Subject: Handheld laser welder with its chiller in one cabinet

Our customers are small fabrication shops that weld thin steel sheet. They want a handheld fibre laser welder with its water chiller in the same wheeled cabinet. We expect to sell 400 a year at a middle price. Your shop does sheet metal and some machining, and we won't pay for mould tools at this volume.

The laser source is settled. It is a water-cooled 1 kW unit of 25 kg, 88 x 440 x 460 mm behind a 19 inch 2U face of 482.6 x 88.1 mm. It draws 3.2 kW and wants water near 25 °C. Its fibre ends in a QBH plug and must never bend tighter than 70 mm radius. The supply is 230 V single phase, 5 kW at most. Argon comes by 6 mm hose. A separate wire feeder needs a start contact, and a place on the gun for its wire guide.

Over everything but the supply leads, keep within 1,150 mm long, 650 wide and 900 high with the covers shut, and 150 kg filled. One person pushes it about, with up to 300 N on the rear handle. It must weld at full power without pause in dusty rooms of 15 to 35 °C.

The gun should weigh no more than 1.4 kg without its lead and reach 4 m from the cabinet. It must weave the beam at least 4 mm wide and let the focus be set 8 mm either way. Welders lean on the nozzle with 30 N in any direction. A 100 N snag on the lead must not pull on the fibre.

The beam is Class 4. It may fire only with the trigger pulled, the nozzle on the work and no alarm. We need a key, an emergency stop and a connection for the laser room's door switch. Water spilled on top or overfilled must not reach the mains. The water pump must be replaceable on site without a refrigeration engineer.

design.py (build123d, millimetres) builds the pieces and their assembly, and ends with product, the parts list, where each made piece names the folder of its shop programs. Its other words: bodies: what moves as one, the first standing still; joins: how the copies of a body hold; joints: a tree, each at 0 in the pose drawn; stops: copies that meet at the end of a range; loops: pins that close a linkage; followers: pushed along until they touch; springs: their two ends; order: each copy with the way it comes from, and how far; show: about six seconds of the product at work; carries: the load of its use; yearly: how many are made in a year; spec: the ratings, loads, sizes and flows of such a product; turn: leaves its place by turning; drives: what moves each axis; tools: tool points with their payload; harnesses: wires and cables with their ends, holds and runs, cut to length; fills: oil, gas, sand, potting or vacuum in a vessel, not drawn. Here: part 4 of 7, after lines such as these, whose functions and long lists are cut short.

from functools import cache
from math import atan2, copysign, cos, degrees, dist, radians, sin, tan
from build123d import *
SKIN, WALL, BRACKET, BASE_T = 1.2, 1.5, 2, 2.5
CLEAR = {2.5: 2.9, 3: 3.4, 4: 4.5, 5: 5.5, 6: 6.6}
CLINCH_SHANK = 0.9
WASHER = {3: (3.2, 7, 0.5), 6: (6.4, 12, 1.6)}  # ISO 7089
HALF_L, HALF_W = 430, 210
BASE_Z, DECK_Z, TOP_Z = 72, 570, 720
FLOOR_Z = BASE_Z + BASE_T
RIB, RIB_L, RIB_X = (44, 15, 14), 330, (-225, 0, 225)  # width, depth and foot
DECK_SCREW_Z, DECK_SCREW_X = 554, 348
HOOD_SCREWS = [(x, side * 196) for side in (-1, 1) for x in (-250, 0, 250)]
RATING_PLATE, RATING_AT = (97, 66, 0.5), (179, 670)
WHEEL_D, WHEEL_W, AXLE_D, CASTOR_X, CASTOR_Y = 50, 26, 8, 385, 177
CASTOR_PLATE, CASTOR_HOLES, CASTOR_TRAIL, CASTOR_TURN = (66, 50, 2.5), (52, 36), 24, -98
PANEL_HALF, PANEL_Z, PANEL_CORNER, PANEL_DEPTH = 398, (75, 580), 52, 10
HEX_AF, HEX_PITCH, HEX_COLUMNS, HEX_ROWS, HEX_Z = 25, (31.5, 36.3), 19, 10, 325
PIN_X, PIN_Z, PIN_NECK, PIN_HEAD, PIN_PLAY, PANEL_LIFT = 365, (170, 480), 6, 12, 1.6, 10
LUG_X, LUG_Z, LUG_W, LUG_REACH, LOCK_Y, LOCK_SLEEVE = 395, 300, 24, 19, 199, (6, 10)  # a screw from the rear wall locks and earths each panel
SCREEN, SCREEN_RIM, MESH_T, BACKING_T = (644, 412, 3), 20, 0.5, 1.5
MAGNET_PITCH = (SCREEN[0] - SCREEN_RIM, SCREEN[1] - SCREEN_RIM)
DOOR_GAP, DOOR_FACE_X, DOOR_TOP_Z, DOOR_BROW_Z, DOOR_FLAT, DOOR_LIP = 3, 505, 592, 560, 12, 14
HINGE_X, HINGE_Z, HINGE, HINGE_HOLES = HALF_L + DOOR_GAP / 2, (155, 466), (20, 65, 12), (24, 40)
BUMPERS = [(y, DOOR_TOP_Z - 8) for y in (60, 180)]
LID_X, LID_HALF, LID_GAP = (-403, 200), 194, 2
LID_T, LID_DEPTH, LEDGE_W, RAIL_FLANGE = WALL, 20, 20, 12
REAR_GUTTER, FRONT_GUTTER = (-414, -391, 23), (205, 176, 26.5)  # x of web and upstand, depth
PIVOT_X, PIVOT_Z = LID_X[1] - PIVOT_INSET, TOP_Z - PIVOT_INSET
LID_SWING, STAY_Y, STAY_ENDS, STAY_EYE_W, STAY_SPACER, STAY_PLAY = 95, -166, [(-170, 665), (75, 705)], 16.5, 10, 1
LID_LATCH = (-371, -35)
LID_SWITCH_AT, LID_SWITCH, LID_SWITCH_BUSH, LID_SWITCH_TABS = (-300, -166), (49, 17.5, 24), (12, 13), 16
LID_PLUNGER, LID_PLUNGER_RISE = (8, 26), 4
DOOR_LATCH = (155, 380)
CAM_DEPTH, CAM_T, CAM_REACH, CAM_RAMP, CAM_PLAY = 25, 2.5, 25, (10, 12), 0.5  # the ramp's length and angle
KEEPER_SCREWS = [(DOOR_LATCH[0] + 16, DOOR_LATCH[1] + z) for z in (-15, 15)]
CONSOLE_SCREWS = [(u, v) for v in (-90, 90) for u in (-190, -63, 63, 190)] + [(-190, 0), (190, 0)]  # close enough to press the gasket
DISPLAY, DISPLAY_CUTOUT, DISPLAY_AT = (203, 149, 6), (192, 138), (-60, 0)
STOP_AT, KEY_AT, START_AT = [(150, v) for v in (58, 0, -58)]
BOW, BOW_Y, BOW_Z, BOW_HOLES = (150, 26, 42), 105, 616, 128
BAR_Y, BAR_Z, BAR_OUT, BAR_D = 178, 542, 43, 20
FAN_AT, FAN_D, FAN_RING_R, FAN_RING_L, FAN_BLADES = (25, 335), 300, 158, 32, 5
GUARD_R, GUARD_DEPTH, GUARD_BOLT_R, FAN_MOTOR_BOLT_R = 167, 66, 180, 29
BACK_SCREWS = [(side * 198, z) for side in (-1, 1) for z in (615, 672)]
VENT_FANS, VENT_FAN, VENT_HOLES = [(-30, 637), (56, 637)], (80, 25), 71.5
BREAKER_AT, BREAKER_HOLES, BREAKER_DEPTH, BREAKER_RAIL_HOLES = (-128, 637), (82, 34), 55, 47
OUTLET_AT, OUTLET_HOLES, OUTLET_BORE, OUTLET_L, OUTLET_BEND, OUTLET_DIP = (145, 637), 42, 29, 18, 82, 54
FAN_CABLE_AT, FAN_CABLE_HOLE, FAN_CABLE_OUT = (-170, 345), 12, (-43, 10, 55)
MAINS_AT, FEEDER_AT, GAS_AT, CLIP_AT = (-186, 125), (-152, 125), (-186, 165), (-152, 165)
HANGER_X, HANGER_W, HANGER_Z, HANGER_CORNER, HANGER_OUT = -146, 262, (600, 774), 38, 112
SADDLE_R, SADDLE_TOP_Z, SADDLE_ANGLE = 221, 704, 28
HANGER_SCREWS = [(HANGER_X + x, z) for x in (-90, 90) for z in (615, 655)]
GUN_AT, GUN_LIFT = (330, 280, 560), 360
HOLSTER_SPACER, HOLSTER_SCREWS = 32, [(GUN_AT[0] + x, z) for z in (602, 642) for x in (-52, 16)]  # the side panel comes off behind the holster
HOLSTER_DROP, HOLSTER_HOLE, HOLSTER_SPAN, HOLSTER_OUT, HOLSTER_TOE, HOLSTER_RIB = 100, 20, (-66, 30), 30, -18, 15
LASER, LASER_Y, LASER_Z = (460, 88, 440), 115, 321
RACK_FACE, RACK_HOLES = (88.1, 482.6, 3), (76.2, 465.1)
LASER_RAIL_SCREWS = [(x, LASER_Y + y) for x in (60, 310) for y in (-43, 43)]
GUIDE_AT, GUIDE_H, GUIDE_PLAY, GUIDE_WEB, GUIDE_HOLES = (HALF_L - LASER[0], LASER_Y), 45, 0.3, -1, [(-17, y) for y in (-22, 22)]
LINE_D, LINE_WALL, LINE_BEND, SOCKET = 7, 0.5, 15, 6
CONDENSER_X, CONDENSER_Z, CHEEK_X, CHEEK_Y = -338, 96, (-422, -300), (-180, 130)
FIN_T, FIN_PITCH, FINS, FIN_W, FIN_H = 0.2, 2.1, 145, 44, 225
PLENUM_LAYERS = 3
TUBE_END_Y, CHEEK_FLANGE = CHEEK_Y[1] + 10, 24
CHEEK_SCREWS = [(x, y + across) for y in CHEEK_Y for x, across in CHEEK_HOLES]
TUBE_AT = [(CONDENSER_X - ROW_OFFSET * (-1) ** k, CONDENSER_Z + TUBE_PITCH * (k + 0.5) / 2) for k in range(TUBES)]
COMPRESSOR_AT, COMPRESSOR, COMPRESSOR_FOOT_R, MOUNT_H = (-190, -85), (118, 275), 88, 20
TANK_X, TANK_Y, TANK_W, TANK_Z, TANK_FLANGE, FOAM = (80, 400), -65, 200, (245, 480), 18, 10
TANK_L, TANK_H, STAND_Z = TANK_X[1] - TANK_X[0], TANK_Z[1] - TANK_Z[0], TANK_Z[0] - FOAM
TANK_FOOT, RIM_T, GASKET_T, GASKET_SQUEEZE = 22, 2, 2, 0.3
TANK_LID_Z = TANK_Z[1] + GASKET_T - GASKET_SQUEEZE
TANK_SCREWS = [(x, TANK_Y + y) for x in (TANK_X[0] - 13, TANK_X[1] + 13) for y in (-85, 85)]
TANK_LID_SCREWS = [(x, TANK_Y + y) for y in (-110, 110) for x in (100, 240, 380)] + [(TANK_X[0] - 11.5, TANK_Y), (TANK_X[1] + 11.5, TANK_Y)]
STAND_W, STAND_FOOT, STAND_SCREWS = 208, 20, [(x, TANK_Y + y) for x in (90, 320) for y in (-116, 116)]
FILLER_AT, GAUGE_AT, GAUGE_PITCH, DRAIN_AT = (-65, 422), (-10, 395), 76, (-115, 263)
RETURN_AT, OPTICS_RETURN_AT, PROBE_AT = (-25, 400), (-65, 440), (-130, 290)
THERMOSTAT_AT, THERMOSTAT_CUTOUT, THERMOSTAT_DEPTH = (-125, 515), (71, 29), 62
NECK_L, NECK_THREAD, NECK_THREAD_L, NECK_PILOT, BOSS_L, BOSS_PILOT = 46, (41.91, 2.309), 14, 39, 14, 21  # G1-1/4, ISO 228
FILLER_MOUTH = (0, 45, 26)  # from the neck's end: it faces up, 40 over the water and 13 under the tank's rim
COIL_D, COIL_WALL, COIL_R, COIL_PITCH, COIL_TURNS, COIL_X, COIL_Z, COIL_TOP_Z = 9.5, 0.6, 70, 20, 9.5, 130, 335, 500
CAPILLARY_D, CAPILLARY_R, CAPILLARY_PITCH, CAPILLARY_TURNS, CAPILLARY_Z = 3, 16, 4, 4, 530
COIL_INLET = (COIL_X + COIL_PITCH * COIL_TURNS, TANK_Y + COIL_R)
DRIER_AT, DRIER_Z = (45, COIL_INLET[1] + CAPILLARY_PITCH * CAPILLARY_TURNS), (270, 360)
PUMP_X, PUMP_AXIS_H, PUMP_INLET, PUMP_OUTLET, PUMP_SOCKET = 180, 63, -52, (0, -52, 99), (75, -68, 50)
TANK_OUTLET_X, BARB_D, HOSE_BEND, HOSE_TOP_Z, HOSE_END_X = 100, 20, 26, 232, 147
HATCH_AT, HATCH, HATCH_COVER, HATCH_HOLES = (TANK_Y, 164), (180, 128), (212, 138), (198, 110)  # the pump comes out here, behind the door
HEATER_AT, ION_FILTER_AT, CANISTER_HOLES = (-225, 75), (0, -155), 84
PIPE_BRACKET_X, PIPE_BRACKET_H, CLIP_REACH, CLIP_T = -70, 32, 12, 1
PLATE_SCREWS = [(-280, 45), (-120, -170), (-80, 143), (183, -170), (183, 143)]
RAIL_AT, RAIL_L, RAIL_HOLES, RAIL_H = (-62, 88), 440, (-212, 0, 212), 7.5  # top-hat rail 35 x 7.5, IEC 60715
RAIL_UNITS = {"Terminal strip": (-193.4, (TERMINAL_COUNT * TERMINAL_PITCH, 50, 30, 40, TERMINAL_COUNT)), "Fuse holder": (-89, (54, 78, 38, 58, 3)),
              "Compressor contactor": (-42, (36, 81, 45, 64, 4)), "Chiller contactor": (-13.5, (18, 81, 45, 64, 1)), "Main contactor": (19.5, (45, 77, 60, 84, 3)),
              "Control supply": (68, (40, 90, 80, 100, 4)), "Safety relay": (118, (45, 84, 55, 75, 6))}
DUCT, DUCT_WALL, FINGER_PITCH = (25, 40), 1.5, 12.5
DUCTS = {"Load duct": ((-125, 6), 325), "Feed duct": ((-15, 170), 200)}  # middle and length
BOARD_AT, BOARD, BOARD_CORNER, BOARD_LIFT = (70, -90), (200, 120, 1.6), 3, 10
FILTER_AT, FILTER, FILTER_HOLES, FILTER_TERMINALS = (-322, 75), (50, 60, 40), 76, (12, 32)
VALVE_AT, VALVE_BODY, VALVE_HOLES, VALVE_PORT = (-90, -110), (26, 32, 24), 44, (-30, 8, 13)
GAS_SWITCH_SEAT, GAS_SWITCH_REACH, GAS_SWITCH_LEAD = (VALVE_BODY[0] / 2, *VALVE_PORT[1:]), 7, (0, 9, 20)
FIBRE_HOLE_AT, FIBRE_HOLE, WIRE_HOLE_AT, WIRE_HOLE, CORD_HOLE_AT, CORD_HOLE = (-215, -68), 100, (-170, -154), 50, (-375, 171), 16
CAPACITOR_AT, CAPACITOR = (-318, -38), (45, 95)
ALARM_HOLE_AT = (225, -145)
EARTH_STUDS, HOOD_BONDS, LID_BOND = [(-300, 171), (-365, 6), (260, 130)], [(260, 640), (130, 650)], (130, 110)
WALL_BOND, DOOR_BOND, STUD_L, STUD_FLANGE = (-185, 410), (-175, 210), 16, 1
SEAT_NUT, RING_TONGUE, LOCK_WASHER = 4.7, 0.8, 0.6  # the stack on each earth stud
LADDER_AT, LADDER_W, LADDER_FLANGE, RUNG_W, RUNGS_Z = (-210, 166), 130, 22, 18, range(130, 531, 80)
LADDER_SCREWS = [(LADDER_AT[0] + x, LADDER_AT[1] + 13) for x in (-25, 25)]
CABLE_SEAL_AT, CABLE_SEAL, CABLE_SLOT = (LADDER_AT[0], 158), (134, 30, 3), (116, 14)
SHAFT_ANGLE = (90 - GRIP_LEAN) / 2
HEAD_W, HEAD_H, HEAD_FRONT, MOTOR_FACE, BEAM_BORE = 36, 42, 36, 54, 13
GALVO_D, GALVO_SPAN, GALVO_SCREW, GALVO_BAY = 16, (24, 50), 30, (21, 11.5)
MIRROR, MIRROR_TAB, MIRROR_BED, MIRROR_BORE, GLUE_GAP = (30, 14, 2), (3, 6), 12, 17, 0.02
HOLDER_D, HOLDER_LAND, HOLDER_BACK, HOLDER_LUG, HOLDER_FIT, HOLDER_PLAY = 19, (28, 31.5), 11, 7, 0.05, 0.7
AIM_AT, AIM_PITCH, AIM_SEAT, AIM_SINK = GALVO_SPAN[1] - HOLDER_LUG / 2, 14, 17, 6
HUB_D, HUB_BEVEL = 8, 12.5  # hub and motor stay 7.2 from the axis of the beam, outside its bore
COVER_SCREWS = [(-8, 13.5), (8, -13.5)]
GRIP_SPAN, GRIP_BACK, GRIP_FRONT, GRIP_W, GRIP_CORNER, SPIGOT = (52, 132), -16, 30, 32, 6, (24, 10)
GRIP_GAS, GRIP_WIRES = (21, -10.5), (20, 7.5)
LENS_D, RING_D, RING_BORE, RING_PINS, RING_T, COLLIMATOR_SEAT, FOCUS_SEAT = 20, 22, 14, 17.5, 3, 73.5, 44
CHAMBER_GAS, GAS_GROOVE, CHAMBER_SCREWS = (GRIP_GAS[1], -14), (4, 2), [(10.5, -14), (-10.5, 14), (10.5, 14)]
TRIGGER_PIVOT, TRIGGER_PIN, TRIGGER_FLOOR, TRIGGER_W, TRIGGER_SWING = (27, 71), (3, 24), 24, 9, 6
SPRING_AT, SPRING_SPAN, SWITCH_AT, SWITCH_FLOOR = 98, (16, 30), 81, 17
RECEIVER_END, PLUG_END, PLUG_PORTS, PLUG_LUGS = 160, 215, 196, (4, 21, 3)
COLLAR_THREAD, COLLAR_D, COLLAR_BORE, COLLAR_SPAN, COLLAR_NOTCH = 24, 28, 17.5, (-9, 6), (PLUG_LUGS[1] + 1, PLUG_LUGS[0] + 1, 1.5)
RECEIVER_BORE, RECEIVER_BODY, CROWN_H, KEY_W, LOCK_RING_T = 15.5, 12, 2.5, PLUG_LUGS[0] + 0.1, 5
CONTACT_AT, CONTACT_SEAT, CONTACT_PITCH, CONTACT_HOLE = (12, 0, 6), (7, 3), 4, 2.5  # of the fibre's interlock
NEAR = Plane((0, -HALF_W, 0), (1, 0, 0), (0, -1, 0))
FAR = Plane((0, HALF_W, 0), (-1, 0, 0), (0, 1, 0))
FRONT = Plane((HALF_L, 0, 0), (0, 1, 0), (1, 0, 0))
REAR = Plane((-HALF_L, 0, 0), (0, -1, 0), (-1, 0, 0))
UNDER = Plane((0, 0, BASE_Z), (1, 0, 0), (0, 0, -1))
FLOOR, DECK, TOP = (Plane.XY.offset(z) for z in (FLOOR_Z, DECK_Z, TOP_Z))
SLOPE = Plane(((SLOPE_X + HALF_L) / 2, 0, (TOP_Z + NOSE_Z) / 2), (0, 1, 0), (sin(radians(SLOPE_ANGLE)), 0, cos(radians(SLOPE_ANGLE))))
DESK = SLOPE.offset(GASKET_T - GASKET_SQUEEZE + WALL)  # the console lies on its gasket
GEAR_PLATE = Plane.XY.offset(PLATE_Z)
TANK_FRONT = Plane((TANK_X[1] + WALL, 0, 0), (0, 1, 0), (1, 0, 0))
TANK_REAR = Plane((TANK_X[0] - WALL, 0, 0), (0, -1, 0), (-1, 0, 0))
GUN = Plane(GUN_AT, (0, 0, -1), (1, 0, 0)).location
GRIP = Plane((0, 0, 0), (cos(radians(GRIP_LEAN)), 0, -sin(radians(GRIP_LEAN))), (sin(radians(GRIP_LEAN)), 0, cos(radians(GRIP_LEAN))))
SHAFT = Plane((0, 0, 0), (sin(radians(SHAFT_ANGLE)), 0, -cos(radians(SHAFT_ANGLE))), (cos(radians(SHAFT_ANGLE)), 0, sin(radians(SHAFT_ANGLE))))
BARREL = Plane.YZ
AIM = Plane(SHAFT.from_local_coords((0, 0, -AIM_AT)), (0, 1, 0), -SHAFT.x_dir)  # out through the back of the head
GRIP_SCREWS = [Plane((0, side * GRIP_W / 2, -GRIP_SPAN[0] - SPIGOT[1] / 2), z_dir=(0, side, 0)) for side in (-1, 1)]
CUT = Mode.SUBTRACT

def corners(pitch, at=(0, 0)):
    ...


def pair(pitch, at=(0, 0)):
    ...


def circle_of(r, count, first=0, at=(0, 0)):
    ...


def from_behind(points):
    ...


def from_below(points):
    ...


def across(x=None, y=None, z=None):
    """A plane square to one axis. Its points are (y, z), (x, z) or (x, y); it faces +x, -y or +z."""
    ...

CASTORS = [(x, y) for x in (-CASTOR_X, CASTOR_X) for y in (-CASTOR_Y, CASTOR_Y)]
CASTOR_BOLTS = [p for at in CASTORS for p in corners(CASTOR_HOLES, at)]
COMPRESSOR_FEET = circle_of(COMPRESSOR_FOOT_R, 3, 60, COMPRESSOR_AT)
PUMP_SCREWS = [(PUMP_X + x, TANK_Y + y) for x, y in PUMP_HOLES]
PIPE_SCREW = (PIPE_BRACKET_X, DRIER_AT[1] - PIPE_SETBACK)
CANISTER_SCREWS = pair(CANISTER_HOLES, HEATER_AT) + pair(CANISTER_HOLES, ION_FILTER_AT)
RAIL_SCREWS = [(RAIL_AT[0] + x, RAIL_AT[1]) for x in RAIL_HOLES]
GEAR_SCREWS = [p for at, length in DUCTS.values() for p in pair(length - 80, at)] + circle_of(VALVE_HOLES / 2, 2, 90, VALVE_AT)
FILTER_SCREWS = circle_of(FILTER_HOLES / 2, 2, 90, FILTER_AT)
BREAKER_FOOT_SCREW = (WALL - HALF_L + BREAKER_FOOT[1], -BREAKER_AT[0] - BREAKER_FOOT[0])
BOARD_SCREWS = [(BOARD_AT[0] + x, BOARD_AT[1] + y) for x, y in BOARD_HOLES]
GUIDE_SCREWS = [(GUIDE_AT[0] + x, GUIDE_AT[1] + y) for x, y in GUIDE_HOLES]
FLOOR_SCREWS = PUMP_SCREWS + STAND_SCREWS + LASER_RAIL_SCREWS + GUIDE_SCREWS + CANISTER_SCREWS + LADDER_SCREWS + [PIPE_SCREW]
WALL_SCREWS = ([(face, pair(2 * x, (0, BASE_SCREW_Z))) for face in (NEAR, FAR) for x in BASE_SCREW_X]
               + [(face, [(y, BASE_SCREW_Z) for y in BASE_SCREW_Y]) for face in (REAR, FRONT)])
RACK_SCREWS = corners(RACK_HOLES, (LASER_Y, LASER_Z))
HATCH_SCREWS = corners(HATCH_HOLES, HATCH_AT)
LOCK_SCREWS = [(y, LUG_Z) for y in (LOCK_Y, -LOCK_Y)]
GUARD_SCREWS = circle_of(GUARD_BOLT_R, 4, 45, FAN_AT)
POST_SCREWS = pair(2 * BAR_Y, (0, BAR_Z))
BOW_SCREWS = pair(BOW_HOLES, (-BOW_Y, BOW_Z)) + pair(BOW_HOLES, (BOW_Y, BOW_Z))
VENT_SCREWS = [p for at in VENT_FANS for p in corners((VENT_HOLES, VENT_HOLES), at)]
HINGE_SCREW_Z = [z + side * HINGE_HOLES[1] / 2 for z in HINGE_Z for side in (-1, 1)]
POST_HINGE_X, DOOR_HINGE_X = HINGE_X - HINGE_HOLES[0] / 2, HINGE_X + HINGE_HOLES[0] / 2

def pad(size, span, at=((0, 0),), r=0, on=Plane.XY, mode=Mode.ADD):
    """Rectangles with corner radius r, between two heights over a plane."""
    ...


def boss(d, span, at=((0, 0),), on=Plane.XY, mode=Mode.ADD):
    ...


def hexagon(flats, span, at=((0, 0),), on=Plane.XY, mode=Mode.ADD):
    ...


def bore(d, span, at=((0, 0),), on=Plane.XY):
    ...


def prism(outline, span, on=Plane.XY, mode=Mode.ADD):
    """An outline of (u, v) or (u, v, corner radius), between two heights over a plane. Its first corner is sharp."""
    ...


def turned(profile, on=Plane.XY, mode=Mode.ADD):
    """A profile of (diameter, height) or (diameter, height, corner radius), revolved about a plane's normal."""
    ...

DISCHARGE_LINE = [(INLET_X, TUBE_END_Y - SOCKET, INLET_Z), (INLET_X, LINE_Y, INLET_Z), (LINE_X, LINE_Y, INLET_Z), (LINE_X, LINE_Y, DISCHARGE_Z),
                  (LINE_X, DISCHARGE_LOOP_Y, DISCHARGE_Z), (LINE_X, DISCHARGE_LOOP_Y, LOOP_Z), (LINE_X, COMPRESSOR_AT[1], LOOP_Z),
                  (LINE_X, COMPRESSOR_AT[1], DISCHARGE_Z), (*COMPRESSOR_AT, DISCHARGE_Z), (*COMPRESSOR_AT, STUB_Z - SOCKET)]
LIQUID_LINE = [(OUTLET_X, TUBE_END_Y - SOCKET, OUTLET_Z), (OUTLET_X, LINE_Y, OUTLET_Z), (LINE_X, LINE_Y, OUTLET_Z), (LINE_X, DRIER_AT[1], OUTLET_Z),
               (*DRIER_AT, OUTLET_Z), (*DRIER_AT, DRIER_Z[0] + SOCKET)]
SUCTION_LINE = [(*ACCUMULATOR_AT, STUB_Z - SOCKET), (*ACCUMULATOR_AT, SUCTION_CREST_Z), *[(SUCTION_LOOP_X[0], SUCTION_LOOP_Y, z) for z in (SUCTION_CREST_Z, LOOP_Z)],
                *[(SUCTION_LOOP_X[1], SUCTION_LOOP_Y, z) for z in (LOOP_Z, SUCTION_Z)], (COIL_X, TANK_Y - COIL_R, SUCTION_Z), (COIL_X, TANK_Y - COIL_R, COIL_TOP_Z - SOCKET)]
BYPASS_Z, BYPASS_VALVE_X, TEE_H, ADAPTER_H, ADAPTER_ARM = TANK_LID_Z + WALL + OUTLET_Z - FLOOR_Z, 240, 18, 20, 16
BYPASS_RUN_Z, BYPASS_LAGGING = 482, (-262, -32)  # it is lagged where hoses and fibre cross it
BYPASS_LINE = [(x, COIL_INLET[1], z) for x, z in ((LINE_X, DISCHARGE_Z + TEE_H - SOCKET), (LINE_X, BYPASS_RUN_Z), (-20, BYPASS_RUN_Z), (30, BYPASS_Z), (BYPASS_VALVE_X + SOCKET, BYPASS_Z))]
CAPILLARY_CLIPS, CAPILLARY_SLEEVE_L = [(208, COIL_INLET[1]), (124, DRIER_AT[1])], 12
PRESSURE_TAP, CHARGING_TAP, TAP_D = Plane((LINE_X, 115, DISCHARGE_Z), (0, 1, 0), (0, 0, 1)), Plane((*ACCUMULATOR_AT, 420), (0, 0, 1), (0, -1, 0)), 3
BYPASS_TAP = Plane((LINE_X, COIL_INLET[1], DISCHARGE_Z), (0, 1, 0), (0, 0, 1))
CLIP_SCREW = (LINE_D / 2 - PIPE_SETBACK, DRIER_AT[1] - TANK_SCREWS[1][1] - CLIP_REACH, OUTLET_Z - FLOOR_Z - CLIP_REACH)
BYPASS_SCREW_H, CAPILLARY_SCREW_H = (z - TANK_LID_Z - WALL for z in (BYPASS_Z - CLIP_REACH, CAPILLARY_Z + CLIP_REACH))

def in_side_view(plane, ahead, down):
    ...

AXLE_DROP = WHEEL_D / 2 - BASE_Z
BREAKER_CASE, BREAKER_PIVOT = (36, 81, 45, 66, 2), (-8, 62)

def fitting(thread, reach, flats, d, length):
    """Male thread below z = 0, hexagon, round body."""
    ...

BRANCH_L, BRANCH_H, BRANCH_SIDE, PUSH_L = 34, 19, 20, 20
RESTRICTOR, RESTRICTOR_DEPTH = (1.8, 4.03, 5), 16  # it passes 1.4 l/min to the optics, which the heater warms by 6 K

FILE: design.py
def make_filler_cap():
    d = NECK_THREAD[0]
    with BuildPart() as piece:
        turned([(d, -13), (54, -13), (54, 9, 4), (0, 9), (0, 0), (d, 0)])
        bore(14, (-13, 9), circle_of(32, 8))
    return piece.part


def make_level_gauge():
    ends = [(0, side * GAUGE_PITCH / 2) for side in (-1, 1)]
    with BuildPart() as piece:
        pad((26, GAUGE_PITCH + 30), (0, 20), r=10)
        boss(10, (-10, 0), ends)
        bore(5, (-10, 14), ends)
        bore(8, (-GAUGE_PITCH / 2 - 4, GAUGE_PITCH / 2 + 4), [(0, 12)], Plane.XZ)
    return piece.part


HEATER, ION_FILTER, CANISTER_PORTS = (46, 130), (62, 150), 26


def make_canister(d, high):
    """Upright flow-through unit with two 6 mm push-in ports on top."""
    with BuildPart() as piece:
        pad((CANISTER_HOLES + 16, 36), (0, 4), r=8)
        turned([(0, 0), (d, 0), (d, high - 14, 3), (0, high - 14)])
        boss(12, (high - 14, high), pair(CANISTER_PORTS))
        bore(4, (20, high), pair(CANISTER_PORTS))
        bore(CANISTER_PORTS + 8, (10, 24))
        bore(CLEAR[6], (0, 4), pair(CANISTER_HOLES))
    return piece.part


# ======== Bought parts of the gun
LENS_EDGE = 4


def make_lens(crown):
    with BuildPart() as piece:
        with BuildSketch(Plane.XZ):
            with BuildLine():
                Polyline((0, LENS_EDGE + crown), (0, 0), (LENS_D / 2, 0), (LENS_D / 2, LENS_EDGE), (6.9, LENS_EDGE))
                TangentArc((0, LENS_EDGE + crown), (6.9, LENS_EDGE), tangent=(1, 0))
            make_face()
        revolve(axis=Axis.Z)
    return piece.part


def make_galvanometer():
    front, back = -GALVO_SPAN[0], -GALVO_SPAN[1]
    with BuildPart() as piece:
        turned([(0, back), (GALVO_D - 0.04, back), (GALVO_D - 0.04, front), (3.05, front), (3.05, back + 4), (0, back + 4)])
    return piece.part


def make_galvanometer_rotor():
    """Its hub has a closed pocket for the mirror's tab and a long bed for its back. Its front is bevelled along the beam."""
    root, t, (deep, wide) = -MIRROR[0] / 2, MIRROR[2], MIRROR_TAB
    with BuildPart() as piece:
        boss(3, (4.05 - GALVO_SPAN[1], root))
        boss(HUB_D, (0.1 - GALVO_SPAN[0], root + MIRROR_BED))
        pad((HUB_D, HUB_D + 1), (root + deep - 0.1, 0), [(HUB_D / 2 - t, 0)], mode=CUT)
        pad((t + GLUE_GAP, wide + 2 * GLUE_GAP), (root, 0), [((GLUE_GAP - t) / 2, 0)], mode=CUT)
        prism([(0, 0), (0, -HUB_BEVEL), (HUB_D, -HUB_BEVEL - HUB_D / tan(radians(SHAFT_ANGLE))), (HUB_D, 0)], (-HUB_D, HUB_D), Plane.XZ, CUT)
    return piece.part


def make_mirror():
    (long, wide, t), (deep, tab) = MIRROR, MIRROR_TAB
    with BuildPart() as piece:
        pad((t, wide), (deep - long / 2, long / 2), [(-t / 2, 0)])
        pad((t, tab), (-long / 2, 0), [(-t / 2, 0)])
    return piece.part


def make_trigger_switch():
    with BuildPart() as piece:
        pad((5.8, 12.8), (0, 6.5), [(0, -2)])
        bore(2.1, (2, 6.5))
    return piece.part


SOCKET_REACH, SOCKET_L = 6, 12


def make_gun_socket():
    """M8 circular connector, IEC 61076-2-104."""
    with BuildPart() as piece:
        fitting(10, SOCKET_REACH, 11, 10, SOCKET_L)
        turned([(5, 4), (8, 4), (8, SOCKET_L), (5, SOCKET_L)], mode=CUT)
    return piece.part


def make_fibre_plug():
    """QBH end of the delivery fibre, with its water jacket and the two rings of the source's fibre interlock."""
    end, ports, rings = PLUG_END - RECEIVER_END, PLUG_PORTS - RECEIVER_END, GRIP_SPAN[1] + CONTACT_AT[2] - RECEIVER_END
    with BuildPart() as piece:
        turned([(0, -30), (14.5, -30), (15.45, -29), (15.45, 0), (17, 0), (17, end - 10), (9, end), (0, end)])
        for gap in (rings - CONTACT_PITCH, rings, rings + CONTACT_PITCH):
            turned([(15, gap - 0.4), (16, gap - 0.4), (16, gap + 0.4), (15, gap + 0.4)], mode=CUT)
        pad(PLUG_LUGS, (0, PLUG_LUGS[2]), r=1)
        pad((20, 4), (ports - 6, ports + 6), [(0, -9), (0, 9)], mode=CUT)
        bore(5, (-9, 9), [(0, ports)], Plane.XZ)
    return piece.part


def make_fibre_contact():
    """They bridge its rings only when it is right home."""
    (d, deep), tip = CONTACT_SEAT, RECEIVER_BORE / 2 - CONTACT_AT[0] - 0.05
    with BuildPart() as piece:
        boss(d - 0.1, (-deep, -0.5))
        boss(CONTACT_HOLE - 0.1, (tip + 0.5, -deep), pair(CONTACT_PITCH))
        boss(1.2, (tip, -deep), pair(CONTACT_PITCH))
    return piece.part


ELBOW_H, ELBOW_L = 9.5, 17


def make_water_elbow():
    with BuildPart() as piece:
        boss(5, (-4, 0))
        hexagon(8, (0, 4))
        pad((11, 11), (4, ELBOW_H + 5.5), r=2)
        boss(10, (0, ELBOW_L), [(0, ELBOW_H)], Plane.YZ)
        bore(2.5, (-4, ELBOW_H))
        bore(4, (-2, ELBOW_L), [(0, ELBOW_H)], Plane.YZ)
    return piece.part


# ======== Where each copy stands
def on(plane, points=((0, 0),), lift=0, turn=0):
    """Places on a face, z outward."""
    return [plane.location * Pos(u, v, lift) * Rot(0, 0, turn) for u, v in points]


def behind(plane, points=((0, 0),), depth=0, turn=0):
    """Places under a face, z inward."""
    return [place * Rot(180, 0, 0) for place in on(plane, points, -depth, turn)]


def in_gun(places):
    return [GUN * place for place in places]


def between_tubes(first, y, way):
    ends = [Vector(x, y, z) for x, z in TUBE_AT]
    return [Plane((a + b) / 2, b - a, (0, way, 0)).location for a, b in zip(ends[first::2], ends[first + 1::2])]


SIDES = (NEAR, FAR)
DOOR = across(x=DOOR_FACE_X)
TANK_TOP = across(z=TANK_LID_Z + WALL)
TANK_ORIGIN = [(TANK_X[0], TANK_Y)]
RAIL_DEPTH = WALL + BREAKER_DEPTH - RAIL_H
SCREEN_LIFT = PANEL_DEPTH - SKIN
FIN_START_Y = (CHEEK_Y[0] + WALL + CHEEK_Y[1] + FIN_PITCH * (FINS - 1)) / 2
SEAL_AT = (CONDENSER_X, (CHEEK_Y[0] + CHEEK_FLANGE + CHEEK_Y[1]) / 2)
SEAL_GAPS = CONDENSER_Z - FLOOR_Z, DECK_Z - WALL - CONDENSER_Z - 2 * FIN_H
OUTLET_SCREWS = corners((OUTLET_HOLES, OUTLET_HOLES), OUTLET_AT)
SWIVELS = [Pos(x, y, BASE_Z) * Rot(0, 0, CASTOR_TURN) for x, y in CASTORS[2:]]
PIPE_BRACKETS = on(FLOOR, [PIPE_SCREW], turn=-90) + on(Plane.XY, TANK_SCREWS[1:2], STAND_Z + WALL)
CAPILLARY_BRACKETS = on(TANK_TOP, CAPILLARY_CLIPS)
PIPE_CLIPS = [*[place * Plane(CLIP_SCREW, toward, (-1, 0, 0)).location for place, toward in zip(PIPE_BRACKETS, ((0, 0, 1), (0, 1, 0)))],
              CAPILLARY_BRACKETS[0] * Plane((0, -LINE_D / 2, BYPASS_SCREW_H), (0, 0, 1), (0, 1, 0)).location,
              *[place * Plane((0, -LINE_D / 2, CAPILLARY_SCREW_H), (0, 0, -1), (0, 1, 0)).location for place in CAPILLARY_BRACKETS]]
PUMP_PORT = on(across(y=TANK_Y + PUMP_OUTLET[1]), [(PUMP_X, FLOOR_Z + PUMP_OUTLET[2])])
LATCHES = [Plane(place) for place in on(DOOR, [DOOR_LATCH]) + on(TOP, [LID_LATCH], turn=180)]
GRIP_FACE = Plane(GRIP.location * BARREL.location)
ELBOWS = [GRIP.location * Plane((0, side * 7, -PLUG_PORTS), (0, 0, -1), (0, side, 0)).location for side in (-1, 1)]
STAY_FOOT, STAY_HEAD = (Vector(x, STAY_Y + (STAY_EYE_W + STAY_PLAY) / 2, z) for x, z in STAY_ENDS)
STAY = Plane(STAY_HEAD, Vector(0, 1, 0).cross(STAY_FOOT - STAY_HEAD), STAY_FOOT - STAY_HEAD)  # rod down, so that its oil cushions the end of the stroke
BOND_STUDS = (behind(FAR, from_behind(HOOD_BONDS), WALL) + behind(TOP, [LID_BOND], LID_T) + on(FRONT, [WALL_BOND]) + behind(DOOR, [DOOR_BOND], SKIN))
# The seat of each stud's first nut, which bites on bare metal
EARTH_SEATS = ({f"Earth stud-{k}": Plane(place) for k, place in enumerate(on(DECK, EARTH_STUDS), 1)}
               | {f"Bond stud-{k}": Plane(place).offset(STUD_FLANGE) for k, place in enumerate(BOND_STUDS, 1)})
CHEEK = FAR.offset(CHEEK_Y[1] + WALL - HALF_W)
# The tie mounts along each cable, by the copy that they are stuck to; the cable runs along each one's x
TIES = {
    "cord": {"Condenser cheek-2": on(CHEEK, [(-CORD_HOLE_AT[0], z) for z in (200, 330, 460)], turn=90)},
    "fan": {"Rear wall-1": behind(FAR, [(343, 350)], WALL)},
    "thermostat": {"Deck-1": behind(DECK, [(-158, 92)], WALL, -40) + behind(DECK, [(-55, 45), (50, 0), (155, -45), (260, -90)], WALL, -23)},
    "pump": {"Base-1": on(FLOOR, [(-160, 100)], turn=-70) + on(FLOOR, [(-100, 45)]) + on(FLOOR, [(-5, -15)], turn=-65) + on(FLOOR, [(70, -115)], turn=-25)},
    "probe": {"Tank rear-1": on(TANK_REAR, [(105, 400)], turn=90)},
    "optics feed": {"Tank stand-1": behind(across(z=STAND_Z), [(62, -45)], BRACKET, -50)},
    "sensors": {"Tank lid-1": on(TANK_TOP, [(100, -80), (185, -105), (270, -135)], turn=-15)},
    "vents": {"Deck-1": on(DECK, [(-365, -85)], turn=90) + on(DECK, [(-290, -152), (-220, -158)]), "Gear plate-1": on(GEAR_PLATE, [(-100, -148)])},
    "buttons": {"Gear plate-1": on(GEAR_PLATE, [(183, -5)], turn=90), "Deck-1": on(DECK, [(245, 55)], turn=20), "Console-1": behind(DESK, [(90, 0)], WALL)},
    "feeder": {"Gear plate-1": on(GEAR_PLATE, [(-25, -170)])},
    "relay": {"Gear plate-1": on(GEAR_PLATE, [(172, 88)], turn=90)},
    "signals": {"Gear plate-1": on(GEAR_PLATE, [(-100, -170)]), "Deck-1": behind(DECK, [(-148, -85)], WALL, 90)},
    "sockets": {"Deck-1": behind(DECK, [(-200, 25)], WALL) + behind(DECK, [(-283, 95)], WALL, 90) + behind(DECK, [(-312, 180)], WALL, 135),
                "Condenser cheek-2": on(CHEEK, [(410, z) for z in (400, 255)], turn=90)},
    "gun cable": {"Gear plate-1": on(GEAR_PLATE, [(-123, -58)])},
    "gun gas": {"Deck-1": on(DECK, [(-225, -134)])},
}
MOUNTS = [(cable, host, place) for cable, hosts in TIES.items() for host, places in hosts.items() for place in places]

AT = {
    # Cabinet
    "Base": on(UNDER),
    "Base rib": on(UNDER, [(x, 0) for x in RIB_X]),
    "Base nut": [p for face, points in [*WALL_SCREWS, (FRONT, RACK_SCREWS[:2])] for p in behind(face, points, WALL + BASE_T)],
    "Floor nut": on(UNDER, from_below(FLOOR_SCREWS)),
    "Rigid castor": on(Plane.XY, CASTORS[:2], BASE_Z),
    "Rear wheel": on(Plane.XY, CASTORS[:2], WHEEL_D / 2),
    "Rear axle": on(Plane.XY, CASTORS[:2], WHEEL_D / 2),
    "Swivel plate": on(Plane.XY, CASTORS[2:], BASE_Z),
    "Swivel fork": SWIVELS,
    "Front wheel": [place * Pos(CASTOR_TRAIL, 0, AXLE_DROP) for place in SWIVELS],
    "Front axle": [place * Pos(CASTOR_TRAIL, 0, AXLE_DROP) for place in SWIVELS],
    "Castor washer": on(UNDER, from_below(CASTOR_BOLTS), CASTOR_PLATE[2]),
    "Castor screw": on(UNDER, from_below(CASTOR_BOLTS), CASTOR_PLATE[2] + WASHER[6][2]),
    "Castor nut": on(FLOOR, CASTOR_BOLTS),
    "Rear wall": on(REAR),
    "Front wall": on(FRONT),
    "Pump hatch": on(FRONT, [HATCH_AT], WALL),
    "Hatch nut": behind(FRONT, HATCH_SCREWS, WALL),
    "Hatch screw": on(FRONT, HATCH_SCREWS, WALL),
    "Base screw": [p for face, points in WALL_SCREWS for p in on(face, points)],
    "Deck": on(DECK),
    "Deck nut": [p for face in SIDES for p in behind(face, pair(2 * DECK_SCREW_X, (0, DECK_SCREW_Z)), 2 * WALL)] + behind(FRONT, RACK_SCREWS[2:], 2 * WALL),
    "Deck screw": [p for face in SIDES for p in on(face, pair(2 * DECK_SCREW_X, (0, DECK_SCREW_Z)))],
    "Fibre grommet": on(DECK, [FIBRE_HOLE_AT]),
    "Wire grommet": on(DECK, [WIRE_HOLE_AT]),
    "Fan grommet": on(REAR, [FAN_CABLE_AT]),
    "Cord grommet": on(DECK, [CORD_HOLE_AT, ALARM_HOLE_AT]),
    "Cable seal": on(DECK, [CABLE_SEAL_AT]),
    "Cable ladder": on(across(y=LADDER_AT[1]), [(LADDER_AT[0], 0)]),
    "Ladder nut": behind(DECK, LADDER_SCREWS, 2 * WALL),
    "Ladder foot screw": on(FLOOR, LADDER_SCREWS, WALL),
    "Ladder head screw": on(DECK, LADDER_SCREWS),
    "Tie mount": [place for *_, place in MOUNTS],
    "Side panel": [p for face in SIDES for p in on(face, lift=PANEL_DEPTH)],
    "Panel pin": [p for face in SIDES for z in PIN_Z for p in on(face, pair(2 * PIN_X, (0, z)), SCREEN_LIFT)],
    "Panel lug": on(NEAR, [(-LUG_X, LUG_Z)], SCREEN_LIFT, 180) + on(FAR, [(LUG_X, LUG_Z)], SCREEN_LIFT),
    "Lug nut": behind(REAR, LOCK_SCREWS, HALF_L - LUG_X + BRACKET),
    "Lock sleeve": behind(REAR, LOCK_SCREWS, WALL),
    "Panel lock washer": on(REAR, LOCK_SCREWS),
    "Panel screw": on(REAR, LOCK_SCREWS, LOCK_WASHER),
    "Screen frame": [p for face in SIDES for p in on(face, [(0, HEX_Z)], SCREEN_LIFT)],
    "Screen mesh": [p for face in SIDES for p in on(face, [(0, HEX_Z)], SCREEN_LIFT - SCREEN[2])],
    "Screen backing": [p for face in SIDES for p in on(face, [(0, HEX_Z)], SCREEN_LIFT - SCREEN[2] - MESH_T)],
    "Screen magnet": [p for face in SIDES for p in on(face, corners(MAGNET_PITCH, (0, HEX_Z)), SCREEN_LIFT - SCREEN[2])],
    "Door": on(DOOR),
    "Hinge fixed leaf": on(NEAR, [(HINGE_X, z) for z in HINGE_Z]),
    "Hinge door leaf": on(NEAR, [(HINGE_X, z) for z in HINGE_Z]),
    "Post hinge screw": behind(NEAR, [(POST_HINGE_X, z) for z in HINGE_SCREW_Z], WALL),
    "Door hinge screw": behind(NEAR, [(DOOR_HINGE_X, z) for z in HINGE_SCREW_Z], SKIN),
    "Door bumper": on(FRONT, BUMPERS),
    "Door keeper": on(FRONT, [DOOR_LATCH]),
    "Keeper nut": behind(FRONT, KEEPER_SCREWS, WALL),
    "Keeper screw": on(FRONT, KEEPER_SCREWS, BRACKET),
    "Latch body": on(DOOR, [DOOR_LATCH]) + on(TOP, [LID_LATCH]),
    "Latch barrel": [face.location for face in LATCHES],
    "Latch nut": [p for face, t in zip(LATCHES, (SKIN, LID_T)) for p in behind(face, depth=t)],
    "Latch cam": [p for face in LATCHES for p in on(face, lift=-CAM_DEPTH)],
    "Cam washer": [p for face in LATCHES for p in behind(face, depth=CAM_DEPTH + CAM_T)],
    "Cam screw": [p for face in LATCHES for p in behind(face, depth=CAM_DEPTH + CAM_T + 1.2)],
    "Handle post": on(REAR, [(-BAR_Y, BAR_Z)]) + on(REAR, [(BAR_Y, BAR_Z)], turn=180),
    "Handle bar": on(Plane.XZ, [(-HALF_L - BAR_OUT, BAR_Z)]),
    "Handle doubler": behind(REAR, POST_SCREWS, WALL) + behind(FRONT, BOW_SCREWS, WALL),
    "Post screw": behind(REAR, POST_SCREWS, WALL + BRACKET),
    "Fan ring": on(REAR, [FAN_AT]),
    "Fan guard": on(REAR, [FAN_AT]),
    "Fan motor": on(REAR, [FAN_AT]),
    "Fan impeller": on(REAR, [FAN_AT]),
    "Fan motor screw": on(REAR, circle_of(FAN_MOTOR_BOLT_R, 4, 0, FAN_AT), GUARD_DEPTH + 1.5),
    "Guard nut": behind(REAR, GUARD_SCREWS, WALL),
    "Guard screw": on(REAR, GUARD_SCREWS, 3),
    "Mains gland": on(REAR, [MAINS_AT]),
    "Gland nut": behind(REAR, [MAINS_AT], WALL),
    "Rear socket": on(REAR, [FEEDER_AT]),
    "Clip socket": on(REAR, [CLIP_AT]),
    "Gas inlet": on(REAR, [GAS_AT]),
    "Socket nut": behind(REAR, [FEEDER_AT, CLIP_AT, GAS_AT], WALL),
    # Hood
    "Hood top": on(TOP),
    "Hood near side": on(NEAR),
    "Hood far side": on(FAR),
    "Hood nut": on(DECK, HOOD_SCREWS, WALL),
    "Hood screw": behind(DECK, HOOD_SCREWS, WALL),
    "Rating plate": on(NEAR, [RATING_AT]),
    "Lid near rail": on(TOP, [(0, -LID_HALF - LID_GAP)]),
    "Lid far rail": on(TOP, [(0, LID_HALF + LID_GAP)]),
    "Lid keeper": on(TOP, [(REAR_GUTTER[0], 0)], turn=90),
    "Lid front rail": on(TOP, [(FRONT_GUTTER[0], 0)], turn=-90),
    "Stay bracket": on(TOP, lift=-LID_DEPTH - WALL),
    "Lid": on(TOP),
    "Lid seal": on(TOP, lift=-LID_T),
    "Pivot nut": [Plane((PIVOT_X, side * (LID_HALF + LID_GAP + WALL), PIVOT_Z), z_dir=(0, side, 0)).location for side in (-1, 1)],
    "Lid pivot": [Plane((PIVOT_X, side * (LID_HALF + LID_GAP + WALL - CLINCH_SHANK), PIVOT_Z), z_dir=(0, -side, 0)).location for side in (-1, 1)],
    "Stay lug": on(TOP, [(0, STAY_Y)], -LID_T),
    "Stay nut": on(across(y=STAY_Y), STAY_ENDS, WALL),
    "Stay screw": behind(across(y=STAY_Y), STAY_ENDS, CLINCH_SHANK - WALL),
    "Stay spacer": behind(across(y=STAY_Y), STAY_ENDS, STAY_EYE_W + STAY_PLAY / 2),
    "Stay cylinder": on(STAY),
    "Stay rod": on(STAY),
    "Lid switch": on(TOP, [LID_SWITCH_AT], -LID_DEPTH - 2 * WALL),
    "Lid plunger": on(TOP, [LID_SWITCH_AT], -LID_PLUNGER[1] - LID_T),
    "Lid switch nut": on(TOP, [LID_SWITCH_AT], -LID_DEPTH - WALL),
    "Bow handle": on(FRONT, pair(2 * BOW_Y, (0, BOW_Z))),
    "Bow screw": behind(FRONT, BOW_SCREWS, WALL + BRACKET),
    "Console": on(DESK),
    "Console gasket": on(SLOPE),
    "Console nut": behind(SLOPE, CONSOLE_SCREWS, WALL),
    "Console screw": on(DESK, CONSOLE_SCREWS),
    "Display": on(DESK, [DISPLAY_AT]),
    "Display clamp": [p for side in (-1, 1) for p in on(DESK, pair(120, (DISPLAY_AT[0], side * (DISPLAY_CUTOUT[1] - 1) / 2)), turn=90 - 90 * side)],
    "Stop switch": on(DESK, [STOP_AT]),
    "Stop mushroom": on(DESK, [STOP_AT]),
    "Key switch": on(DESK, [KEY_AT]),
    "Key knob": on(DESK, [KEY_AT]),
    "Start switch": on(DESK, [START_AT]),
    "Start cap": on(DESK, [START_AT]),
    "Device nut": behind(DESK, [STOP_AT, KEY_AT, START_AT], WALL),
    "Hood back": on(REAR),
    "Back nut": behind(REAR, BACK_SCREWS, 2 * WALL),
    "Back screw": on(REAR, BACK_SCREWS),
    "Vent fan": on(REAR, VENT_FANS, -WALL),
    "Vent rotor": on(REAR, VENT_FANS, -WALL),
    "Vent guard": on(REAR, VENT_FANS),
    "Vent screw": on(REAR, VENT_SCREWS, 1.6),
    "Breaker bracket": behind(REAR, [BREAKER_AT], WALL),
    "Breaker bracket screw": on(REAR, corners(BREAKER_HOLES, BREAKER_AT)),
    "Breaker foot nut": behind(DECK, [BREAKER_FOOT_SCREW], WALL),
    "Breaker foot screw": on(DECK, [BREAKER_FOOT_SCREW], BRACKET),
    "Breaker rail": on(REAR, [BREAKER_AT], -RAIL_DEPTH),
    "Breaker rail screw": on(REAR, pair(BREAKER_RAIL_HOLES, BREAKER_AT), 1 - RAIL_H - RAIL_DEPTH),
    "Breaker": on(REAR, [BREAKER_AT], -RAIL_DEPTH),
    "Breaker lever": on(REAR, [(BREAKER_AT[0], BREAKER_AT[1] + BREAKER_PIVOT[0])], BREAKER_PIVOT[1] - RAIL_DEPTH),
    "Cable outlet": on(REAR, [OUTLET_AT]),
    "Outlet screw": on(REAR, OUTLET_SCREWS, 5),
    "Outlet nut": behind(REAR, OUTLET_SCREWS, WALL),
    "Hanger back": on(FAR, [(-HANGER_X, 0)]),
    "Hanger saddle": on(FAR, [(-HANGER_X, SADDLE_TOP_Z - SADDLE_R)]),
    "Hanger plate": on(FAR, [(-HANGER_X, 0)], HANGER_OUT),

    "Hanger nut": on(FAR, from_behind(HANGER_SCREWS), BRACKET),
    "Hanger screw": behind(FAR, from_behind(HANGER_SCREWS), WALL),
    "Holster": on(Plane.XY, [GUN_AT[:2]], GUN_AT[2] - HEAD_FRONT),
    "Holster cheek": [p for x in (HOLSTER_SPAN[0] - BRACKET, HOLSTER_SPAN[1]) for p in on(across(x=GUN_AT[0] + x), [(GUN_AT[1], GUN_AT[2] - HEAD_FRONT)])],
    "Holster spacer": on(FAR, from_behind(HOLSTER_SCREWS)),
    "Holster nut": behind(FAR, from_behind(HOLSTER_SCREWS), WALL),
    "Holster screw": on(FAR, from_behind(HOLSTER_SCREWS), HOLSTER_SPACER + BRACKET),
    "Holster grommet": on(Plane.XY, [GUN_AT[:2]], GUN_AT[2] - HEAD_FRONT - HOLSTER_DROP + BRACKET),
    # Electrics
    "Plate standoff": on(DECK, PLATE_SCREWS, -WALL),
    "Gear plate": on(GEAR_PLATE),
    "Plate screw": on(GEAR_PLATE, PLATE_SCREWS),
    "Gear rail": on(GEAR_PLATE, [RAIL_AT], RAIL_H),
    "Gear screw": on(GEAR_PLATE, RAIL_SCREWS, 1) + on(GEAR_PLATE, GEAR_SCREWS, DUCT_WALL),
    **{name: on(GEAR_PLATE, [(x, RAIL_AT[1])], RAIL_H) for name, (x, _) in RAIL_UNITS.items()},
    **{name: on(GEAR_PLATE, [at]) for name, (at, _) in DUCTS.items()},
    **{f"{name} cover": on(GEAR_PLATE, [at], DUCT[1]) for name, (at, _) in DUCTS.items()},
    "Mains filter": on(DECK, [FILTER_AT]),
    "Filter nut": behind(DECK, FILTER_SCREWS, WALL),
    "Filter screw": on(DECK, FILTER_SCREWS, 1.5),
    "Gas valve": on(GEAR_PLATE, [VALVE_AT]),
    "Gas switch": [place * Pos(GAS_SWITCH_SEAT) * Plane.YZ.location for place in on(GEAR_PLATE, [VALVE_AT])],
    "Board standoff": on(GEAR_PLATE, BOARD_SCREWS, -BRACKET),
    "Controller board": on(GEAR_PLATE, [BOARD_AT], BOARD_LIFT - BRACKET),
    "Board screw": on(GEAR_PLATE, BOARD_SCREWS, BOARD_LIFT - BRACKET + BOARD[2]),
    "Earth stud": on(DECK, EARTH_STUDS, -WALL),
    "Bond stud": BOND_STUDS,
    **{name: [p for seat in EARTH_SEATS.values() for p in on(seat, lift=lift)]
       for name, lift in (("Earth seat nut", 0), ("Earth lock washer", SEAT_NUT + RING_TONGUE), ("Earth nut", SEAT_NUT + RING_TONGUE + LOCK_WASHER))},
    "Run capacitor": on(DECK, [CAPACITOR_AT]),
    "Capacitor nut": behind(DECK, [CAPACITOR_AT], WALL),
    "Thermostat": on(FRONT, [THERMOSTAT_AT]),
    # Source
    "Laser rail": on(FLOOR, [(0, LASER_Y)]),
    "Laser rail screw": on(FLOOR, LASER_RAIL_SCREWS, BRACKET),
    "Laser guide": on(FLOOR, [GUIDE_AT]) + behind(DECK, [GUIDE_AT], WALL),
    "Guide nut": on(DECK, GUIDE_SCREWS),
    "Guide screw": on(FLOOR, GUIDE_SCREWS, BRACKET) + behind(DECK, GUIDE_SCREWS, WALL + BRACKET),
    "Laser source": on(FRONT, [(LASER_Y, LASER_Z)]),
    "Rack screw": on(FRONT, RACK_SCREWS, RACK_FACE[2]),
    # Refrigerant circuit
    "Compressor": on(FLOOR, [COMPRESSOR_AT]),
    "Compressor mount": on(FLOOR, COMPRESSOR_FEET),
    "Mount washer": on(FLOOR, COMPRESSOR_FEET, MOUNT_H + 5),
    "Mount screw": on(FLOOR, COMPRESSOR_FEET, MOUNT_H + 6.6),
    "Mount nut": on(UNDER, from_below(COMPRESSOR_FEET)),
    "Condenser cheek": on(FLOOR, [(0, y) for y in CHEEK_Y]),
    "Cheek foot nut": on(FLOOR, CHEEK_SCREWS, WALL),
    "Cheek head nut": behind(DECK, CHEEK_SCREWS, 2 * WALL),
    "Cheek foot screw": on(UNDER, from_below(CHEEK_SCREWS)),
    "Cheek head screw": on(DECK, CHEEK_SCREWS),
    "Fin block": on(across(y=FIN_START_Y), [(CONDENSER_X, CONDENSER_Z), (CONDENSER_X, CONDENSER_Z + FIN_H)]),
    "Hairpin": between_tubes(0, TUBE_END_Y, -1),
    "Return bend": between_tubes(1, TUBE_END_Y - SOCKET, 1),
    "Plenum seal": [p for k in range(PLENUM_LAYERS) for p in on(FLOOR, [SEAL_AT], k * SEAL_GAPS[0] / PLENUM_LAYERS, 90)]
    + [p for k in range(PLENUM_LAYERS) for p in behind(DECK, [SEAL_AT], WALL + k * SEAL_GAPS[1] / PLENUM_LAYERS, 90)],
    "Discharge line": [Pos(DISCHARGE_LINE[0])],
    "Liquid line": [Pos(LIQUID_LINE[0])],
    "Bypass tee": on(BYPASS_TAP),
    "Bypass line": [Pos(BYPASS_LINE[0])],
    "Bypass lagging": on(across(x=BYPASS_LAGGING[0]), [(COIL_INLET[1], BYPASS_RUN_Z)]),
    "Bypass valve": on(across(x=BYPASS_VALVE_X), [(COIL_INLET[1], BYPASS_Z)]),
    "Pipe bracket": PIPE_BRACKETS,
    "Pipe bracket screw": on(FLOOR, [PIPE_SCREW], BRACKET),
    "Pipe clip": PIPE_CLIPS,
    "Pipe clip screw": [place * Pos(0, 0, CLIP_T) for place in PIPE_CLIPS],
    "Drier": [Pos(*DRIER_AT, DRIER_Z[0])],
    "Capillary": [Pos(*DRIER_AT, DRIER_Z[1] - SOCKET)],
    "Capillary sleeve": [p for x, y in CAPILLARY_CLIPS for p in on(across(x=x - CAPILLARY_SLEEVE_L / 2), [(y, CAPILLARY_Z)])],
    "Capillary bracket": CAPILLARY_BRACKETS,
    "Coil adapter": [Pos(*COIL_INLET, COIL_TOP_Z)],
    "Evaporator": [Pos(COIL_X, TANK_Y - COIL_R, COIL_TOP_Z)],
    "Suction line": [Pos(SUCTION_LINE[0])],
    "Suction lagging": [Pos(SUCTION_LINE[0])],
    "Pressure switch": on(PRESSURE_TAP),
    "Charging valve": on(CHARGING_TAP),
    # Water circuit
    "Pump": on(FLOOR, [(PUMP_X, TANK_Y)]),
    "Pump screw": on(FLOOR, PUMP_SCREWS, 5),
    "Pump branch": PUMP_PORT,
    "Optics restrictor": [place * Pos(RESTRICTOR_DEPTH - BRANCH_L, -BRANCH_SIDE, BRANCH_H) * Plane.YZ.location for place in PUMP_PORT],
    "Suction hose": on(FLOOR, [(TANK_OUTLET_X, TANK_Y)], PUMP_AXIS_H),
    "Hose clamp": on(across(x=HOSE_END_X - 13), [(TANK_Y, FLOOR_Z + PUMP_AXIS_H)], turn=90) + [Pos(TANK_OUTLET_X, TANK_Y, HOSE_TOP_Z - 13)],
    "Tank stand": on(FLOOR, TANK_ORIGIN),
    "Stand nut": behind(across(z=STAND_Z), TANK_SCREWS, BRACKET),
    "Stand screw": on(FLOOR, STAND_SCREWS, BRACKET),
    "Tank floor foam": on(Plane.XY, TANK_ORIGIN, STAND_Z),
    "Tank side foam": [p for y in (TANK_Y - TANK_W / 2, TANK_Y + TANK_W / 2 + FOAM) for p in on(across(y=y), [(sum(TANK_X) / 2, sum(TANK_Z) / 2 - 6)])],
    "Tank shell": on(Plane.XY, TANK_ORIGIN, TANK_Z[0]),
    "Tank side": on(Plane.XY, TANK_ORIGIN, TANK_Z[0]),
    "Tank front": on(TANK_FRONT, [(TANK_Y, 0)]),
    "Tank rear": on(TANK_REAR, [(-TANK_Y, 0)]),
    "Tank boss": on(TANK_FRONT, [DRAIN_AT]) + on(TANK_REAR, from_behind([RETURN_AT, OPTICS_RETURN_AT, PROBE_AT])),
    "Tank outlet": behind(across(z=TANK_Z[0]), [(TANK_OUTLET_X, TANK_Y)]),
    "Filler neck": on(TANK_FRONT, [FILLER_AT]),
    "Filler elbow": on(TANK_FRONT, [FILLER_AT], NECK_L),
    "Filler cap": [place * Pos(FILLER_MOUTH) * Rot(-90, 0, 0) for place in on(TANK_FRONT, [FILLER_AT], NECK_L)],
    "Tank rim": on(Plane.XY, TANK_ORIGIN, TANK_Z[1] - RIM_T),
    "Tank nut": behind(across(z=TANK_Z[1]), TANK_LID_SCREWS, RIM_T),
    "Tank gasket": on(Plane.XY, TANK_ORIGIN, TANK_Z[1]),
    "Tank lid": on(Plane.XY, TANK_ORIGIN, TANK_LID_Z),
    "Tank lid screw": on(TANK_TOP, TANK_LID_SCREWS),
    "Tank screw": [Pos(*at, STAND_Z + WALL + lift) for at, lift in zip(TANK_SCREWS, (0, BRACKET, 0, 0))],
    "Level gauge": on(TANK_FRONT, [GAUGE_AT]),
    "Gauge nut": behind(TANK_FRONT, [(GAUGE_AT[0], GAUGE_AT[1] + side * GAUGE_PITCH / 2) for side in (-1, 1)], WALL),
    "Drain valve": on(TANK_FRONT, [DRAIN_AT], BOSS_L),
    "Flow switch": on(TANK_REAR, from_behind([RETURN_AT]), BOSS_L),
    "Gun flow switch": on(TANK_REAR, from_behind([OPTICS_RETURN_AT]), BOSS_L),
    "Water probe": on(TANK_REAR, from_behind([PROBE_AT]), BOSS_L),
    "Optics heater": on(FLOOR, [HEATER_AT]),
    "Ion filter": on(FLOOR, [ION_FILTER_AT]),
    "Canister screw": on(FLOOR, CANISTER_SCREWS, 4),
    # Gun
    "Gun head": [GUN],
    "Galvanometer": in_gun(on(SHAFT)),
    "Galvanometer rotor": in_gun(on(SHAFT)),
    "Mirror": in_gun(on(SHAFT)),
    "Galvanometer holder": in_gun(on(SHAFT)),
    "Galvanometer screw": in_gun(behind(across(y=(HOLDER_D - HOLDER_FIT) / 2), [in_side_view(SHAFT, 0, GALVO_SCREW)], 8)),
    "Centring screw": in_gun(on(AIM, pair(AIM_PITCH), AIM_SEAT)),
    "Centring set screw": in_gun(on(AIM, lift=HOLDER_BACK + 6)),
    "Mirror cover": in_gun(on(SHAFT, lift=-MOTOR_FACE)),
    "Cover screw": in_gun(behind(SHAFT, COVER_SCREWS, MOTOR_FACE + 2)),
    "Gas seal": in_gun(on(GRIP, [GRIP_GAS], 0.4 - GRIP_SPAN[0]) + on(BARREL, [CHAMBER_GAS], HEAD_FRONT - 0.4)),
    "Gun grip": in_gun(on(GRIP)),
    "Grip screw": in_gun([GRIP.location * side.location for side in GRIP_SCREWS]),
    "Collimator": in_gun(on(GRIP, lift=-COLLIMATOR_SEAT)),
    "Focus lens": in_gun(behind(BARREL, depth=-FOCUS_SEAT)),
    "Lens ring": in_gun(on(GRIP, lift=LENS_EDGE - COLLIMATOR_SEAT) + behind(BARREL, depth=LENS_EDGE - FOCUS_SEAT)),
    "Trigger": in_gun(on(GRIP, [(TRIGGER_PIVOT[0], 0)], -TRIGGER_PIVOT[1])),
    "Trigger pin": in_gun([GRIP.location * place for place in on(Plane.XZ, [(TRIGGER_PIVOT[0], -TRIGGER_PIVOT[1])], -TRIGGER_PIN[1] / 2)]),
    "Trigger spring": in_gun(on(GRIP_FACE, [(0, -SPRING_AT)], SPRING_SPAN[0])),
    "Trigger switch": in_gun(on(GRIP_FACE, [(0, -SWITCH_AT)], SWITCH_FLOOR)),
    "Switch plunger": in_gun(on(GRIP_FACE, [(0, -SWITCH_AT)], SWITCH_FLOOR + 3.45)),
    "Gun gas fitting": in_gun(behind(GRIP, [GRIP_GAS], GRIP_SPAN[1])),
    "Gun socket": in_gun(behind(GRIP, [GRIP_WIRES], GRIP_SPAN[1])),
    "Fibre receiver": in_gun(behind(GRIP, depth=GRIP_SPAN[1])),
    "Fibre plug": in_gun(behind(GRIP, depth=RECEIVER_END)),
    "Fibre collar": in_gun(behind(GRIP, depth=RECEIVER_END)),
    "Collar lock ring": in_gun(behind(GRIP, depth=RECEIVER_END + COLLAR_SPAN[0] - LOCK_RING_T)),
